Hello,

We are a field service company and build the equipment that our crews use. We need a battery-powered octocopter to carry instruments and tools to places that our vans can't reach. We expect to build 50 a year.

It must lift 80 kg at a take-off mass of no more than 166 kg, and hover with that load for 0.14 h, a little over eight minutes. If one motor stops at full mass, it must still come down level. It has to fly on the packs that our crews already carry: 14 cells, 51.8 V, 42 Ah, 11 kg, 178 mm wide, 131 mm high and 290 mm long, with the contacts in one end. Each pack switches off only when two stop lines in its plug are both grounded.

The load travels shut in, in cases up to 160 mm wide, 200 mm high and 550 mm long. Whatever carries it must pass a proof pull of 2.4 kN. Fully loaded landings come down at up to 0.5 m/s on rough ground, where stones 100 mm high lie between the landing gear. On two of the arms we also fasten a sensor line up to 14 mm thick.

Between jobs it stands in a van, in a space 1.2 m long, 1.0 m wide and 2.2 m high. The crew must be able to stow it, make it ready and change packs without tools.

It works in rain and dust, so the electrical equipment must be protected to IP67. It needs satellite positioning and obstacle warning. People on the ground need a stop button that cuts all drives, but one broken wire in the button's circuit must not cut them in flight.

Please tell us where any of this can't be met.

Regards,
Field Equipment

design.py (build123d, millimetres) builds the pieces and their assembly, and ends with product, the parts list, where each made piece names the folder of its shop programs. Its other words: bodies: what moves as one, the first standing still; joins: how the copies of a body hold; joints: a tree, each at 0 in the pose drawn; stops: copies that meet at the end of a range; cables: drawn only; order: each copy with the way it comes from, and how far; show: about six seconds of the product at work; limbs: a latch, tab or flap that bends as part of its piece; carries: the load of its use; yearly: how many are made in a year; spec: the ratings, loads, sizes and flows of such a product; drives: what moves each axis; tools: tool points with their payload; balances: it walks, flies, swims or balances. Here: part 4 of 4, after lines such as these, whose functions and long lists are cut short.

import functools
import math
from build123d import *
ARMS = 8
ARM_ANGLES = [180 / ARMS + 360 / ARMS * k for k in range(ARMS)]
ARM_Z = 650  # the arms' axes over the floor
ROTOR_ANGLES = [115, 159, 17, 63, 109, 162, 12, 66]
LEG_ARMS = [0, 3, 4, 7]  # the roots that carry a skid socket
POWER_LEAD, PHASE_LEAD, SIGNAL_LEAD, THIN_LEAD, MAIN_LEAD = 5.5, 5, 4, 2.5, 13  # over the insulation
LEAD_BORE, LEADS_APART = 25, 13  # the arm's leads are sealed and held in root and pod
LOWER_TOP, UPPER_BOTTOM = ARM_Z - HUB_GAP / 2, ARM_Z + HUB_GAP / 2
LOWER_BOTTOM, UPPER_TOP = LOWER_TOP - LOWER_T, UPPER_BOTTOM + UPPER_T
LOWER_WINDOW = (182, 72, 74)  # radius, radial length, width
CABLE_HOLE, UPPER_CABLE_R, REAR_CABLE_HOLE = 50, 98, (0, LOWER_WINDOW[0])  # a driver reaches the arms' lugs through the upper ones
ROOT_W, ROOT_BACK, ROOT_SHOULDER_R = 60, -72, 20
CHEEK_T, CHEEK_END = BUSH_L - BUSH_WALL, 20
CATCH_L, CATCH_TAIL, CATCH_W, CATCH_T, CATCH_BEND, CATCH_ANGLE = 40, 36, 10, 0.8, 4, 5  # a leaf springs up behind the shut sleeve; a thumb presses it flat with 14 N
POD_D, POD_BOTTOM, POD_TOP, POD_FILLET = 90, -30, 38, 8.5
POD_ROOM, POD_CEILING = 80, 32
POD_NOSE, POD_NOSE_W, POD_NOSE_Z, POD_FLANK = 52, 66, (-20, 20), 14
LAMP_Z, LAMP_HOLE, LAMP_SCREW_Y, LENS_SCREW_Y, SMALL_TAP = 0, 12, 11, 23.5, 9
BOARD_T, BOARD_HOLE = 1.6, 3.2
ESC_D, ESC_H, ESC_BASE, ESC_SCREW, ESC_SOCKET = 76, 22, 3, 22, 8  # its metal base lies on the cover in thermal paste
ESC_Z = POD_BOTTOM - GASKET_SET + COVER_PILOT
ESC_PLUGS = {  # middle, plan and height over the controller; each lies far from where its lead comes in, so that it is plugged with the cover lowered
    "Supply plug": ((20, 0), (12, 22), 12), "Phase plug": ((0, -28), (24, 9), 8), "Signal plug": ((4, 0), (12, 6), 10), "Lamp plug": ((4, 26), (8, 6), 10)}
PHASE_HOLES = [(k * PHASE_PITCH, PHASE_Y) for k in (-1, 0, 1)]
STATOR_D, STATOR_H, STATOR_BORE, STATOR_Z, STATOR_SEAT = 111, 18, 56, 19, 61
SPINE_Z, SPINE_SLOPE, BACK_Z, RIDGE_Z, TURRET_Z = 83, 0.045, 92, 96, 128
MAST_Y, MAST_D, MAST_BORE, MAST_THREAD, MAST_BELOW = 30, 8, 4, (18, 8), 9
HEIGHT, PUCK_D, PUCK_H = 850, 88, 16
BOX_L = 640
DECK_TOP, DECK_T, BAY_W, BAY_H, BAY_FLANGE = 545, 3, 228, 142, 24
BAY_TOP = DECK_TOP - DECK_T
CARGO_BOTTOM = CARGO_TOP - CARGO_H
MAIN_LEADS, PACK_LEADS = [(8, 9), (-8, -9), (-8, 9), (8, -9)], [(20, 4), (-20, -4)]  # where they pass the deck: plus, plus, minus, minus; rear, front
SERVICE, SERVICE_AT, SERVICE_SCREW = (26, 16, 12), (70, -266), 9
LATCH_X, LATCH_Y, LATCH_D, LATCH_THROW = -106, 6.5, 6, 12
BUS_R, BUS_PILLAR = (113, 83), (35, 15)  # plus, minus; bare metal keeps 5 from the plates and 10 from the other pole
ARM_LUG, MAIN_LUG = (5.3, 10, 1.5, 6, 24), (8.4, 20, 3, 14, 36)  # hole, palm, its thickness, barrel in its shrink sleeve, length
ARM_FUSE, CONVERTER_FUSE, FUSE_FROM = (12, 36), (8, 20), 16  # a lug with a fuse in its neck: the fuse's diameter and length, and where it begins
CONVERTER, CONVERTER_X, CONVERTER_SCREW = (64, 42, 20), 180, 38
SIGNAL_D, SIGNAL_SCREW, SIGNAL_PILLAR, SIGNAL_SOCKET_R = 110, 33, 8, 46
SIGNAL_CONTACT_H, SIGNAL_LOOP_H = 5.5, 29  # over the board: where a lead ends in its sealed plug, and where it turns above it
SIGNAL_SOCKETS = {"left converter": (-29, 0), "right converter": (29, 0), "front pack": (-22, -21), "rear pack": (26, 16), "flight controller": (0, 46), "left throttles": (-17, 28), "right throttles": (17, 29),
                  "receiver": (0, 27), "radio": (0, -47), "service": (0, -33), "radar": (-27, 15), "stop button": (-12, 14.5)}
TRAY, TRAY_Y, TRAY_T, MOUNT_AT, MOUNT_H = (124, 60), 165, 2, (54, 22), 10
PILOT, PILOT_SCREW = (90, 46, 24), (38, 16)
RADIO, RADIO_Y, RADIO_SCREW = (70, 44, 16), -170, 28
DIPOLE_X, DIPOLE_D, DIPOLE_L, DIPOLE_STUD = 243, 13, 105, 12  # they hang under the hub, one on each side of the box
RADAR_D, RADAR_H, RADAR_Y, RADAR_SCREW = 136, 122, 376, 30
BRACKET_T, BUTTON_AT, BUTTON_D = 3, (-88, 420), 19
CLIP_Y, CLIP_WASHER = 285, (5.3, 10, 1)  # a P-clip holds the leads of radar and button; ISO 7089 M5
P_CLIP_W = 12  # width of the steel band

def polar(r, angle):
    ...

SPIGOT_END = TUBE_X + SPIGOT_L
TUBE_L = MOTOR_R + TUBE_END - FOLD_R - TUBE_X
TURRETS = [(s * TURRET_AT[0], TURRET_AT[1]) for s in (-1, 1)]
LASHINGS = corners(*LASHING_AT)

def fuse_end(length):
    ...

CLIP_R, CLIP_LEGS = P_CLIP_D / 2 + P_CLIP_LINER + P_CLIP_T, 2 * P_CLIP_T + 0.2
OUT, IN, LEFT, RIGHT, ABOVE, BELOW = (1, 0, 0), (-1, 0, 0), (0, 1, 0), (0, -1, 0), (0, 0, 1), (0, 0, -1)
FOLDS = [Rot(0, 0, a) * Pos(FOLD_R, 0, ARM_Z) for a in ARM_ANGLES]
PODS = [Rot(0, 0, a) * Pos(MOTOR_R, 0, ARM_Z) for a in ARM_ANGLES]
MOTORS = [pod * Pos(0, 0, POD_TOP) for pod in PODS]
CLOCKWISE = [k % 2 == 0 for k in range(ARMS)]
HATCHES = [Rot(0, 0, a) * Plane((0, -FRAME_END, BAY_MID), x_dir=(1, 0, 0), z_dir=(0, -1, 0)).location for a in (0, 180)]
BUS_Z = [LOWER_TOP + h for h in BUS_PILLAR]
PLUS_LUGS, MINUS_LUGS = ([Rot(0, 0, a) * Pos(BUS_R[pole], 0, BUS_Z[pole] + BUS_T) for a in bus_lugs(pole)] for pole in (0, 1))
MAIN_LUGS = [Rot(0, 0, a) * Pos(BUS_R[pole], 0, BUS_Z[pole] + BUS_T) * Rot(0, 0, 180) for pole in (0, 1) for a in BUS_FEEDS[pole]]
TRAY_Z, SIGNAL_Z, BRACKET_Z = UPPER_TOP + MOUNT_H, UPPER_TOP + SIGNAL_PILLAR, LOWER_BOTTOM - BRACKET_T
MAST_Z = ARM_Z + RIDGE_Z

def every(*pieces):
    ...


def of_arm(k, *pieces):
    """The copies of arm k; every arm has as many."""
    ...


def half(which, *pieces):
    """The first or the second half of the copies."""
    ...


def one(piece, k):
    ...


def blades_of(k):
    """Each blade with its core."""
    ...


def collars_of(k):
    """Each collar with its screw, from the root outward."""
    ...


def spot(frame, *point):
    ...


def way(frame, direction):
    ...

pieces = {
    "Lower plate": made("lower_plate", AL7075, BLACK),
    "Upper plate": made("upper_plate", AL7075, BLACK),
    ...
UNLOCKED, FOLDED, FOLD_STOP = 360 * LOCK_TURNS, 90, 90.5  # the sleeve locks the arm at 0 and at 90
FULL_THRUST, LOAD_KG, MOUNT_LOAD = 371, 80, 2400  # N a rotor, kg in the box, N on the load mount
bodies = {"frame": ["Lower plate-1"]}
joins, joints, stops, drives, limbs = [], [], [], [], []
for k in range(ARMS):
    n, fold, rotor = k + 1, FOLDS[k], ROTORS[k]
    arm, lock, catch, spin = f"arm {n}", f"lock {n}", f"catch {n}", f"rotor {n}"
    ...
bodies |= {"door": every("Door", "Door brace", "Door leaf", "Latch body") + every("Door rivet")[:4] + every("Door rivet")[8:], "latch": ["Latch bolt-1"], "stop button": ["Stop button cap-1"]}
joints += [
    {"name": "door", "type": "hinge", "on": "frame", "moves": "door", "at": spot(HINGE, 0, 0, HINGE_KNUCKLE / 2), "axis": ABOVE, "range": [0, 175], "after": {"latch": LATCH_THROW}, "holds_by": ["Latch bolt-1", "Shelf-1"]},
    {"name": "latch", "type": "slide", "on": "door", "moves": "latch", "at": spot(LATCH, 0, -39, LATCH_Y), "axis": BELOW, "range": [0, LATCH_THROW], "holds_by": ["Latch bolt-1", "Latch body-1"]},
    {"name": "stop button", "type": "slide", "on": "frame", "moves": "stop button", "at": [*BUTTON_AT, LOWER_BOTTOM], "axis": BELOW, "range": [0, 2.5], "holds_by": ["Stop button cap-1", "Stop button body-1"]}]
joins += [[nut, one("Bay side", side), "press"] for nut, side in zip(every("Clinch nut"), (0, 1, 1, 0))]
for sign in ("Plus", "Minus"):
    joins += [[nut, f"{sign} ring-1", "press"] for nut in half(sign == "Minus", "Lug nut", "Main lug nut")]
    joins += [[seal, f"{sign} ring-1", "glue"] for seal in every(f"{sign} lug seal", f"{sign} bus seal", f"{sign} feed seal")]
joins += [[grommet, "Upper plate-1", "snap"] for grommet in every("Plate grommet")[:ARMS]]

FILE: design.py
joins += [[one("Plate grommet", ARMS), "Lower plate-1", "snap"], ["Centre grommet-1", "Lower plate-1", "snap"], ["Deck grommet-1", "Deck-1", "press"]]
deck_rivets, shelf_rivets, panel_rivets, door_rivets = (every(f"{piece} rivet") for piece in ("Deck", "Shelf", "Panel", "Door"))
for rivets, panels in (*[(half(side, f"{panel} rivet"), (f"{panel}-1", one("Bay side", side))) for panel in ("Deck", "Bulkhead") for side in (0, 1)],
                       (half(0, "Shelf rivet"), ("Cargo side-1", "Shelf-1", "Bay side-1", "Pack guide-1")), (half(1, "Shelf rivet"), ("Hinge side-1", "Shelf-1", "Bay side-2", "Pack guide-2")),
                       (panel_rivets[:5], ("Cargo floor-1", "Cargo side-1")), (panel_rivets[5:10], ("Cargo floor-1", "Hinge side-1")),
                       (panel_rivets[10:13], ("Cargo back-1", "Cargo side-1")), (panel_rivets[13:16], ("Cargo back-1", "Hinge side-1")), (panel_rivets[16:], ("Hinge post-1", "Hinge side-1")),
                       (door_rivets[:4], ("Door leaf-1", "Door-1")), (door_rivets[4:8], ("Fixed leaf-1", "Hinge post-1")), (door_rivets[8:], ("Latch body-1", "Door-1"))):
    joins += [[name, panel, "stake"] for name in rivets for panel in panels]  # blind rivets: the mandrel upsets them
joins += [[pad, backing, "glue"] for pad, backing in zip(every("Hatch pad", "Rail pad", "Door brace"), every("Hatch", "Rail", "Door"))] + [[foot, "Cargo floor-1", "glue"] for foot in every("Foot")]


def cable(d, colour, *stations):
    """Stations are (body, frame, point, direction), the last two in that frame."""
    return {"d": d, "finish": f"{colour} rubber", "through": [[body, spot(frame, *point), way(frame, Vector(direction).normalized())] for body, frame, point, direction in stations]}


def lead(d, colour, *stations):
    """A cable that stays on the frame; stations are (point, direction)."""
    return cable(d, colour, *[("frame", Location(), *station) for station in stations])


def through_arm(k, y):
    """From the root's bore across the hinge's axis and along the tube, y beside the middle."""
    arm = f"arm {k + 1}"
    return [("frame", FOLDS[k], (ROOT_BACK, y, 0), OUT), ("frame", FOLDS[k], (-CHEEK_END - 4, y, 0), OUT), (arm, FOLDS[k], (CHEEK_END + 4, y, 0), OUT),
            (arm, FOLDS[k], (SPIGOT_END, y, 0), OUT), (arm, PODS[k], (-POD_ROOM / 2 - 2, y, 0), OUT)]


# Supply rails
#   51.8 V (58.8 V full), 470 A in loaded hover, 1,250 A for seconds at full thrust: two packs in parallel, each through its own fuse and switch, its socket and two 50 mm2 leads to the plus and minus rings.
#   12 V, 3 A: two isolated converters, each behind a 10 A fuse on the plus ring, joined by diodes on the signal board; it feeds radio, radar and the flight controller's standby input.
#   5 V, 3 A: a step-down converter on the signal board; it feeds flight controller, satellite receiver and RTK antennas.
#   12 V, 0.5 A in each pod: from its speed controller, for the lamp.
# Drives and inputs
#   Motor 1 to 8: the speed controller of its pod, which measures the phase currents and limits them to 200 A; two 10 AWG leads from the rings, behind a slow 100 A fuse (58 A in hover, 156 A for seconds).
#   Each has its own pulse line from the flight controller, and CAN 1 at 250 kbit/s as a second way; both inputs are isolated, so no motor current returns through the signal leads.
#   The motors have no brake and no encoder: the controller reads the rotor's angle from the windings. The propellers' air cools them; there is no fan.
#   Lamp 1 to 8: a two-core lead from the speed controller.
#   Stop: the pilot stops the rotors by radio. Each pack latches itself on, and opens only while both stop lines are grounded, which the two poles of the stop button do; that cuts all drives.
#   A broken lead, a pulled plug or one shorted line leaves the packs on.
#   Flight controller: three leads to the signal board. Radio, and on CAN 2 packs, radar, satellite receiver and service socket: one lead each. RTK and link antennas: a coaxial lead each.
#   The signal board gives 12 V only to six-way plugs and 5 V only to eight-way ones, each on one pin; the four-way plugs of drives and stop button carry no supply.
ESC_TOP, CONTACT_Z = ESC_Z + ESC_H, SIGNAL_Z + BOARD_T + SIGNAL_CONTACT_H
OVER_PLUGS, UNDER_PLATE = SIGNAL_Z + BOARD_T + SIGNAL_LOOP_H, UPPER_BOTTOM - 8
PLUGS = {name: ((x, y, CONTACT_Z), BELOW) for name, (x, y) in SIGNAL_SOCKETS.items()}
SUPPLY_IN, SIGNAL_IN, LAMP_OUT = (ESC_PLUGS[plug][0][0] + s * ESC_PLUGS[plug][1][0] / 2 for plug, s in (("Supply plug", -1), ("Signal plug", -1), ("Lamp plug", 1)))
(_, PHASE_OUT), _, PHASE_PLUG_H = ESC_PLUGS["Phase plug"]
cables = []
for k in range(ARMS):
    arm, pod, spoke = f"arm {k + 1}", PODS[k], Rot(0, 0, ARM_ANGLES[k])
    for lug, end, colour, y in ((PLUS_LUGS[k], fuse_end(ARM_FUSE[1]), "red", LEADS_APART / 2), (MINUS_LUGS[k], ARM_LUG[4], "black", -LEADS_APART / 2)):
        cables.append(cable(POWER_LEAD, colour, ("frame", lug, (end, 0, ARM_LUG[3] / 2), OUT), *through_arm(k, y), (arm, pod, (SUPPLY_IN, y, 0), OUT)))
    cables.append(cable(SIGNAL_LEAD, "grey", ("frame", spoke, (SIGNAL_SOCKET_R, 0, CONTACT_Z), ABOVE), ("frame", spoke, (SIGNAL_SOCKET_R + 14, 0, OVER_PLUGS), OUT), ("frame", spoke, (UPPER_CABLE_R, 0, UPPER_TOP), (1, 0, -1.1)),
                        ("frame", spoke, (128, -2, UNDER_PLATE), (1, -0.05, -0.1)), ("frame", spoke, (180, -2, ARM_Z + 8), (1, 0.05, -0.3)), *through_arm(k, 0), (arm, pod, (SIGNAL_IN, 0, 0), OUT)))
    for (x, y), colour in zip(PHASE_HOLES, ("blue", "yellow", "orange")):
        arch = (ESC_TOP + PHASE_PLUG_H + POD_CEILING) / 2
        cables.append(cable(PHASE_LEAD, colour, (arm, pod, (x, PHASE_OUT, ESC_TOP + PHASE_PLUG_H), ABOVE), (arm, pod, (x, PHASE_OUT + 16, arch), LEFT), (arm, pod, (x, y - 16, arch), LEFT),
                            (arm, pod, (x, y, POD_CEILING), ABOVE), (arm, pod, (x, y, POD_TOP + STATOR_Z - 5), ABOVE)))
    cables.append(cable(THIN_LEAD, "white", (arm, pod, (LAMP_OUT, ESC_PLUGS["Lamp plug"][0][1], LAMP_Z), OUT), (arm, pod, (30, 11, LAMP_Z), (0.3, -1, 0)), (arm, pod, (POD_ROOM / 2 + 2, 0, LAMP_Z), OUT),
                        (arm, pod, (POD_NOSE, 0, LAMP_Z), OUT)))
for lug, colour, (x, y) in zip(MAIN_LUGS, ("red", "red", "black", "black"), MAIN_LEADS):
    cables.append(cable(MAIN_LEAD, colour, ("frame", Location(), (x, y, BAY_TOP), ABOVE), ("frame", Location(), (x, y, LOWER_BOTTOM - 12), ABOVE), ("frame", lug, (MAIN_LUG[4], 0, MAIN_LUG[3] / 2), IN)))
for s, tap, gap, converter, pack in ((1, ARMS, 0, "right converter", "rear pack"), (-1, ARMS + 1, 4, "left converter", "front pack")):
    for lug, end, colour, point, direction in ((PLUS_LUGS[tap], fuse_end(CONVERTER_FUSE[1]), "red", (CONVERTER_X + 10, CONVERTER[1] / 2), (0, -s, 0)),
                                               (MINUS_LUGS[tap], ARM_LUG[4], "black", (CONVERTER_X - CONVERTER[0] / 2, -14), (s, 0, 0))):
        cables.append(cable(THIN_LEAD, colour, ("frame", lug, (end, 0, ARM_LUG[3] / 2), OUT), ("frame", Location(), (s * point[0], s * point[1], LOWER_TOP + 10), direction)))
    hole = polar(UPPER_CABLE_R, ARM_ANGLES[gap] - 6)
    cables.append(lead(THIN_LEAD, "yellow", ((s * (CONVERTER_X - 20), 0, LOWER_TOP + CONVERTER[2]), ABOVE), ((s * 128, s * 20, UNDER_PLATE), (-s, s * 0.3, 0.1)), ((*hole, UPPER_TOP), (-s, 0, 1)),
                       ((s * 44, s * 4, OVER_PLUGS), (-s, -s * 0.3, 0)), PLUGS[converter]))
    hole, (x, y), socket = polar(UPPER_CABLE_R - 6, ARM_ANGLES[gap + 1] - 7), PACK_LEADS[s < 0], SIGNAL_SOCKETS[pack]
    cables.append(lead(SIGNAL_LEAD, "grey", ((x, y, BAY_TOP), ABOVE), ((x, -y, LOWER_TOP), ABOVE), ((s * 34, 0, LOWER_TOP + 18), (s, s, 0.6)), ((s * 42, s * 55, UPPER_BOTTOM - 11), (0, s, 0.1)), ((*hole, UPPER_TOP), ABOVE),
                       ((socket[0] + s * 7, socket[1] + s * 16, OVER_PLUGS), (-s * 0.4, -s, 0)), PLUGS[pack]))
    x, y = TURRETS[s > 0]
    cables.append(lead(THIN_LEAD, "black", ((x, y, ARM_Z + TURRET_Z - 10), BELOW), ((s * 200, 45, UPPER_TOP + 16), (-s, 1, 0)), ((s * 110, 125, UPPER_TOP + 20), (-s, 0.8, 0)), ((s * PILOT[0] / 2, TRAY_Y, TRAY_Z + 14), (-s, 0, 0))))
    cables.append(lead(THIN_LEAD, "black", ((s * DIPOLE_X, 0, LOWER_BOTTOM + DIPOLE_STUD), ABOVE), ((s * 200, -10, UPPER_BOTTOM), (-s, -0.3, 1)), ((s * 160, -80, UPPER_TOP + 14), (-s * 0.5, -1, 0)),
                       ((s * RADIO[0] / 2, RADIO_Y, UPPER_TOP + 9), (-s, 0, 0))))
for name in ("flight controller", "left throttles", "right throttles"):
    x, y = SIGNAL_SOCKETS[name]
    cables.append(lead(SIGNAL_LEAD, "grey", ((x, TRAY_Y - PILOT[1] / 2, TRAY_Z + 16), RIGHT), ((x / 2, y + 45, OVER_PLUGS + 5), RIGHT), ((x, y + 14, OVER_PLUGS + 5), RIGHT), PLUGS[name]))
hole = polar(UPPER_CABLE_R, ARM_ANGLES[6] - 8)
cables += [
    lead(THIN_LEAD, "black", ((0, MAST_Y, HEIGHT - PUCK_H + MAST_THREAD[1]), BELOW), ((0, MAST_Y, MAST_Z - MAST_BELOW - 2), BELOW), PLUGS["receiver"]),
    lead(THIN_LEAD, "grey", ((0, RADIO_Y + RADIO[1] / 2, UPPER_TOP + 9), LEFT), ((0, -62, OVER_PLUGS), LEFT), PLUGS["radio"]),
    lead(THIN_LEAD, "grey", ((SERVICE_AT[0], SERVICE_AT[1] + SERVICE[1] / 2, DECK_TOP + SERVICE[2] / 2), LEFT), ((SERVICE_AT[0] - 10, -215, DECK_TOP + 30), (-0.6, 1, 1)), ((18, -LOWER_WINDOW[0], LOWER_TOP), (-0.1, 1, 1.2)),
         ((*hole, UPPER_TOP), (0, 1, 1)), ((7, -48, OVER_PLUGS), (-0.4, 1, 0)), PLUGS["service"]),
]
for d, start, x, name in ((SIGNAL_LEAD, (0, RADAR_Y, LOWER_BOTTOM), 1.4, "radar"), (THIN_LEAD, (*BUTTON_AT, LOWER_BOTTOM - 30), -2.1, "stop button")):
    socket, hole = SIGNAL_SOCKETS[name], polar(UPPER_CABLE_R, ARM_ANGLES[2] - (5 if d == THIN_LEAD else 8))
    cables.append(lead(d, "black", (start, BELOW), ((start[0] * 0.7, start[1] - 40, start[2] - 24), (-start[0] / 150, -1, 0)), *[((x, y, BRACKET_Z - CLIP_R), RIGHT) for y in (CLIP_Y + P_CLIP_W, 215)],
                       ((x, REAR_CABLE_HOLE[1], LOWER_TOP), (0, -0.8, 1)), ((hole[0] + 2, 128, UNDER_PLATE - 2), (-0.2, -1, 0.2)), ((*hole, UPPER_TOP), (0, -1, 1)),
                       ((socket[0] - 2, socket[1] + 16, OVER_PLUGS + 5), RIGHT), PLUGS[name]))


def put(names, direction=ABOVE, travel=60, frame=Location()):
    return {"put": [names] if isinstance(names, str) else list(names), "from": way(frame, direction), "travel": travel}


def group(name, *steps):
    return {"group": name, "steps": [steps[0] if isinstance(steps[0], dict) else {"put": [steps[0]]}, *steps[1:]]}


def arm_steps(k):
    """One arm, built aside from the motor inward, then pinned in its root; its leads are drawn in from the pod and plugged before the cover goes on."""
    n, frame = k + 1, FOLDS[k]

    def step(piece, direction=ABOVE, travel=60):
        return put(piece if piece.startswith("@") else of_arm(k, piece), direction, travel, frame)

    bearings = list(zip(of_arm(k, "Bearing outer ring"), of_arm(k, "Bearing inner ring")))
    bushes, pins, screws = of_arm(k, "Hinge bush"), of_arm(k, "Hinge pin"), of_arm(k, "Pin screw")
    return [
        group(f"bell {n}", one("Bell", k), step("Magnet ring", BELOW), step("Rotor shaft", ABOVE, 70)),
        group(f"motor {n}", one("Motor base", k), put(bearings[1], BELOW), step("Bearing spacer", BELOW), step("Inner spacer", BELOW), put(bearings[0], BELOW), put(of_arm(k, "Stator stack", "Stator windings")),
              step(f"@bell {n}"), step("Circlip", BELOW, 20)),  # the lower inner ring stands on a press tube while the shaft goes in
        group(f"controller {n}", one("Pod cover", k), step("Speed controller"), step("Controller screw"), step("Cover gasket"), put(of_arm(k, *ESC_PLUGS))),
        group(f"pod {n}", one("Pod housing", k), step("Pod grommet", IN, 80), step("Phase grommet"), step(f"@motor {n}"), step("Screw seal", BELOW, 100), step("Motor screw", BELOW, 100),
              step("Lamp board", OUT), step("Lamp screw", OUT), step("Lens gasket", OUT), step("Lens", OUT), step("Lens screw", OUT)),
        group(f"arm {n}", one("Arm socket", k), put(bushes[0], LEFT, 30, frame), put(bushes[1], RIGHT, 30, frame), step("Lock ring", OUT, 130), step("Lock sleeve", OUT, 150), step("Arm tube", OUT, 100),
              step("Lock catch", LEFT, 20), step("Tube screw", LEFT, 20),
              *[s for collar, screw_ in collars_of(k) for s in (put(collar, OUT, TUBE_L, frame), put(screw_))], step("Orange sleeve", OUT, 130), step(f"@pod {n}", OUT, 80),
              step("Key screw", BELOW, 20), step("Pinch screw", LEFT, 30), step(f"@controller {n}", BELOW), step("Cover screw", BELOW)),
        step(f"@arm {n}", OUT, 100), put(pins[0], LEFT, 30, frame), put(pins[1], RIGHT, 30, frame), put(screws[:2], LEFT, 20, frame), put(screws[2:], RIGHT, 20, frame),
        step("Root grommet", IN, 20)]


def root_steps(k):
    upper, lower = of_arm(k, "Root dowel")
    return [group(f"root {k + 1}", one("Arm root", k), put(upper), put(lower, BELOW)), put(f"@root {k + 1}", travel=80)]


def bus_steps(pole, ring):
    return [group(ring, one(ring, 0), put(half(pole, "Lug nut", "Main lug nut"), BELOW)), put(f"@{ring}", travel=90)]


def feed_step(n):
    """A battery lead comes with the box; its lug is passed up through the centre grommet and laid on its ring."""
    inward = way(MAIN_LUGS[n], (BUS_R[n // 2] - (MAIN_LUG[4] - MAIN_LUG[1] / 2) / 2, 0, 0))
    return {"put": [one("Main lug", n)], "path": [inward, [0, 0, DECK_TOP + 20 - BUS_Z[n // 2]], [0, -BOX_L / 2 - 40, 0]]}


def propeller_steps(k):
    washers, blades = of_arm(k, "Blade washer"), [f"blade {k + 1}{letter}" for letter in "ab"]
    moulded = [group(name, core, put(blade)) for name, (blade, core) in zip(blades, blades_of(k))]
    return moulded + [put(names) for names in (of_arm(k, "Blade hub"), of_arm(k, "Hub screw"), of_arm(k, "Pivot sleeve"), washers[:2], *[f"@{name}" for name in blades],
                                               of_arm(k, "Drag ring"), washers[2:], of_arm(k, "Bridge"), of_arm(k, "Pivot screw"))]


def bay_side_steps(side, *more):
    nuts = [nut for nut, s in zip(every("Clinch nut"), (0, 1, 1, 0)) if s == side]
    return group(f"bay side {side + 1}", one("Bay side", side), put(nuts[0], LEFT, 15), put(nuts[1], RIGHT, 15), put(one("Pack guide", side), IN if side else OUT), *more)


OVER_THE_BOLT = [(0, 0, 3), (0, 8, 0), (0, 0, 40)]  # a hatch is drawn out a little, lifted over the door's bolt and taken away
order = [
    {"put": ["Lower plate-1"]}, put(["Centre grommet-1", one("Plate grommet", ARMS)]), *[step for k in range(ARMS) for step in root_steps(k)], put(every("Root bottom screw"), BELOW),
    put(every("Skid socket"), BELOW), put(every("Skid socket screw"), BELOW, 80), put(every("Skid"), BELOW, 80),
    *[put(one(piece, i), direction, 60, FOLDS[k]) for piece, direction in (("Skid bolt", IN), ("Skid nut", OUT)) for i, k in enumerate(LEG_ARMS)],
    put(every("Tall insulator", "Short insulator", "Converter")), put(every("Converter screw")), put(every("Link antenna"), BELOW), put(every("Link antenna nut")),
    *bus_steps(1, "Minus ring"), *bus_steps(0, "Plus ring"), put(every("Bus screw")),
    *[step for k in range(ARMS) for step in arm_steps(k)],
    put(every("Arm fuse", "Converter fuse")), *[put(lug, (-0.7, 0, 0.7), 30, frame) for lug, frame in zip(every("Arm lug", "Converter lug"), MINUS_LUGS)], put(every("Lug screw")),
    {"put": every("Plus lug seal", "Minus lug seal", "Plus bus seal", "Minus bus seal"), "in_place": "poured"}, put(every("Hub post"), travel=80),
    group("tray", "Tray-1", put("Flight controller-1"), put(every("Flight controller screw"), BELOW)),
    group("upper deck", "Upper plate-1", put(every("Plate grommet")[:ARMS]), put("Radio-1"), put(every("Radio screw"), BELOW), put(every("Board pillar", "Rubber mount", "Front pillar", "Rear pillar")), put("Signal board-1"), put(every("Signal board screw")),
          put("@tray"), put(every("Tray nut")[:4]), put(every("Tray nut")[4:], BELOW)),
    put("@upper deck", travel=120), put(every("Root top screw")), put(every("Post bolt"), travel=100),
    group("radar", "Radar bracket-1", put("Radar-1"), put(every("Radar screw"), BELOW), put(every("Stop button body", "Stop button cap")), put("Stop button nut-1", BELOW),
          put(every("Clip band", "Clip liner"), BELOW), put("Clip washer-1", BELOW), put("Clip screw-1", BELOW), put("Clip nut-1")),
    put("@radar", BELOW, 200),
    bay_side_steps(0, put("Bulkhead-1", OUT), put(half(0, "Bulkhead rivet"), IN, 30)), bay_side_steps(1),
    group("door", "Door-1", put("Door brace-1", LEFT), put(every("Latch body", "Latch bolt"), RIGHT), put(door_rivets[8:], RIGHT), put(every("Fixed leaf", "Door leaf"), RIGHT), put(door_rivets[:4], RIGHT)),
    group("box", "Deck-1", put(every("Rail", "Battery socket"), BELOW), put(every("Rail screw", "Socket screw", "Deck grommet", "Service socket")), put(every("Service socket screw"), BELOW),
          put(every("Hanger"), travel=90), put(every("Hanger screw"), travel=90), put(every("Rail pad"), BELOW),
          put("@bay side 1", BELOW, 80), put("@bay side 2", OUT), put(half(1, "Bulkhead rivet"), OUT, 30), put(deck_rivets, travel=30), put("Shelf-1", BELOW), put(every("Cargo side", "Hinge side"), BELOW), put(shelf_rivets, BELOW, 30),
          put("Hinge post-1", OUT), put(panel_rivets[16:], OUT), {"put": ["@door"], "path": [[0, 0, -10], [0, -60, 0]]}, put(door_rivets[4:8], RIGHT),
          put("Cargo floor-1", BELOW), put(panel_rivets[:10], BELOW),
          *[{"put": [eye], "path": [[0, 0, 60], [-x, 0, 0], [0, BOX_L, 0]]} for eye, (x, _) in zip(every("Lashing eye"), LASHINGS)], put(every("Lashing screw"), BELOW),
          put("Cargo back-1", LEFT), put(panel_rivets[10:16], LEFT), put(every("Foot"), BELOW)),
    put("@box", BELOW, 100), put(every("Post washer"), BELOW, 25), put(every("Post nut"), BELOW, 25),
    *map(feed_step, range(len(MAIN_LUGS))), put(every("Main lug bolt"), travel=90), {"put": every("Plus feed seal", "Minus feed seal"), "in_place": "poured"},
    group("canopy", "Canopy-1", put(every("Left RTK antenna", "Right RTK antenna", "Mast")), put("Antenna nut-1", travel=120), put(every("Antenna washer"), BELOW, 130),
          put(every("Antenna nut")[1:], BELOW, 130), put("Satellite receiver-1")),
    put("@canopy", travel=200), put(every("Canopy screw")),
    *[step for k in range(ARMS) for step in propeller_steps(k)],
    *[step for i, frame in enumerate(HATCHES) for step in (put(one("Battery", i), ABOVE, 320, frame), group(f"hatch {i + 1}", one("Hatch", i), put(one("Hatch pad", i), BELOW, 30, frame)),
                                                           {"put": [f"@hatch {i + 1}"], "path": [way(frame, move) for move in OVER_THE_BOLT]}, put(every("Thumb screw")[2 * i:2 * i + 2], ABOVE, 40, frame))],
]


def all_arms(joint, value):
    return {joint.format(k + 1): value for k in range(ARMS)}


SENSES = [-1 if clockwise else 1 for clockwise in CLOCKWISE]
PARKED = {f"rotor {k + 1}": 1440 + SENSES[k] * (ARM_ANGLES[k] + 90 - ROTOR_ANGLES[k]) % 360 for k in range(ARMS)}  # each blade hub across its arm
STOWED = {f"blade {k + 1}{letter}": swing for k in range(ARMS) for letter, swing in zip("ab"[::SENSES[k]], (98.5, -88.5))}  # both blades toward the hub, clear of the next arm's

product = {
    "name": "Heavy-lift octocopter, 80 kg load",
    "yearly": 50,
    "pieces": pieces,
    "bodies": bodies,
    "joins": joins,
    "joints": joints,
    "stops": stops,
    "limbs": limbs,
    "drives": drives,
    "tools": [{"on": "Cargo floor-1", "at": [0, 0, CARGO_BOTTOM], "payload_kg": LOAD_KG}],
    "balances": True,
    "carries": [{"on": ["Cargo floor-1"], "newtons": round(9.81 * LOAD_KG)}],
    "cables": cables,
    "order": order,
    "show": [
        {"move": {"latch": LATCH_THROW}, "seconds": 0.2}, {"move": {"door": 110}, "seconds": 0.5}, {"move": {"door": 0}, "seconds": 0.5}, {"move": {"latch": 0}, "seconds": 0.2},
        {"light": True, "seconds": 0.2},
        {"move": PARKED, "seconds": 2.6, "steady": True},
        {"move": all_arms("catch {}", CATCH_ANGLE), "seconds": 0.2},
        {"move": STOWED | all_arms("lock {}", UNLOCKED), "seconds": 0.8},
        {"move": all_arms("fold {}", FOLDED), "seconds": 1.2},
        {"move": all_arms("lock {}", 0), "seconds": 0.4},
        {"move": all_arms("catch {}", 0), "seconds": 0.1},
    ],
    "spec": {"grams": 86000, "volts": 51.8, "watts": 24000, "ip": 67, "run_hours": 0.14, "size": [None, None, HEIGHT],
             "loads": [{"on": "Pod housing-1", "newtons": FULL_THRUST, "way": list(ABOVE), "at": spot(MOTORS[0], 0, 0, 0)},
                       *[{"on": rail, "newtons": MOUNT_LOAD / 2, "way": list(BELOW)} for rail in every("Rail")]]},
}
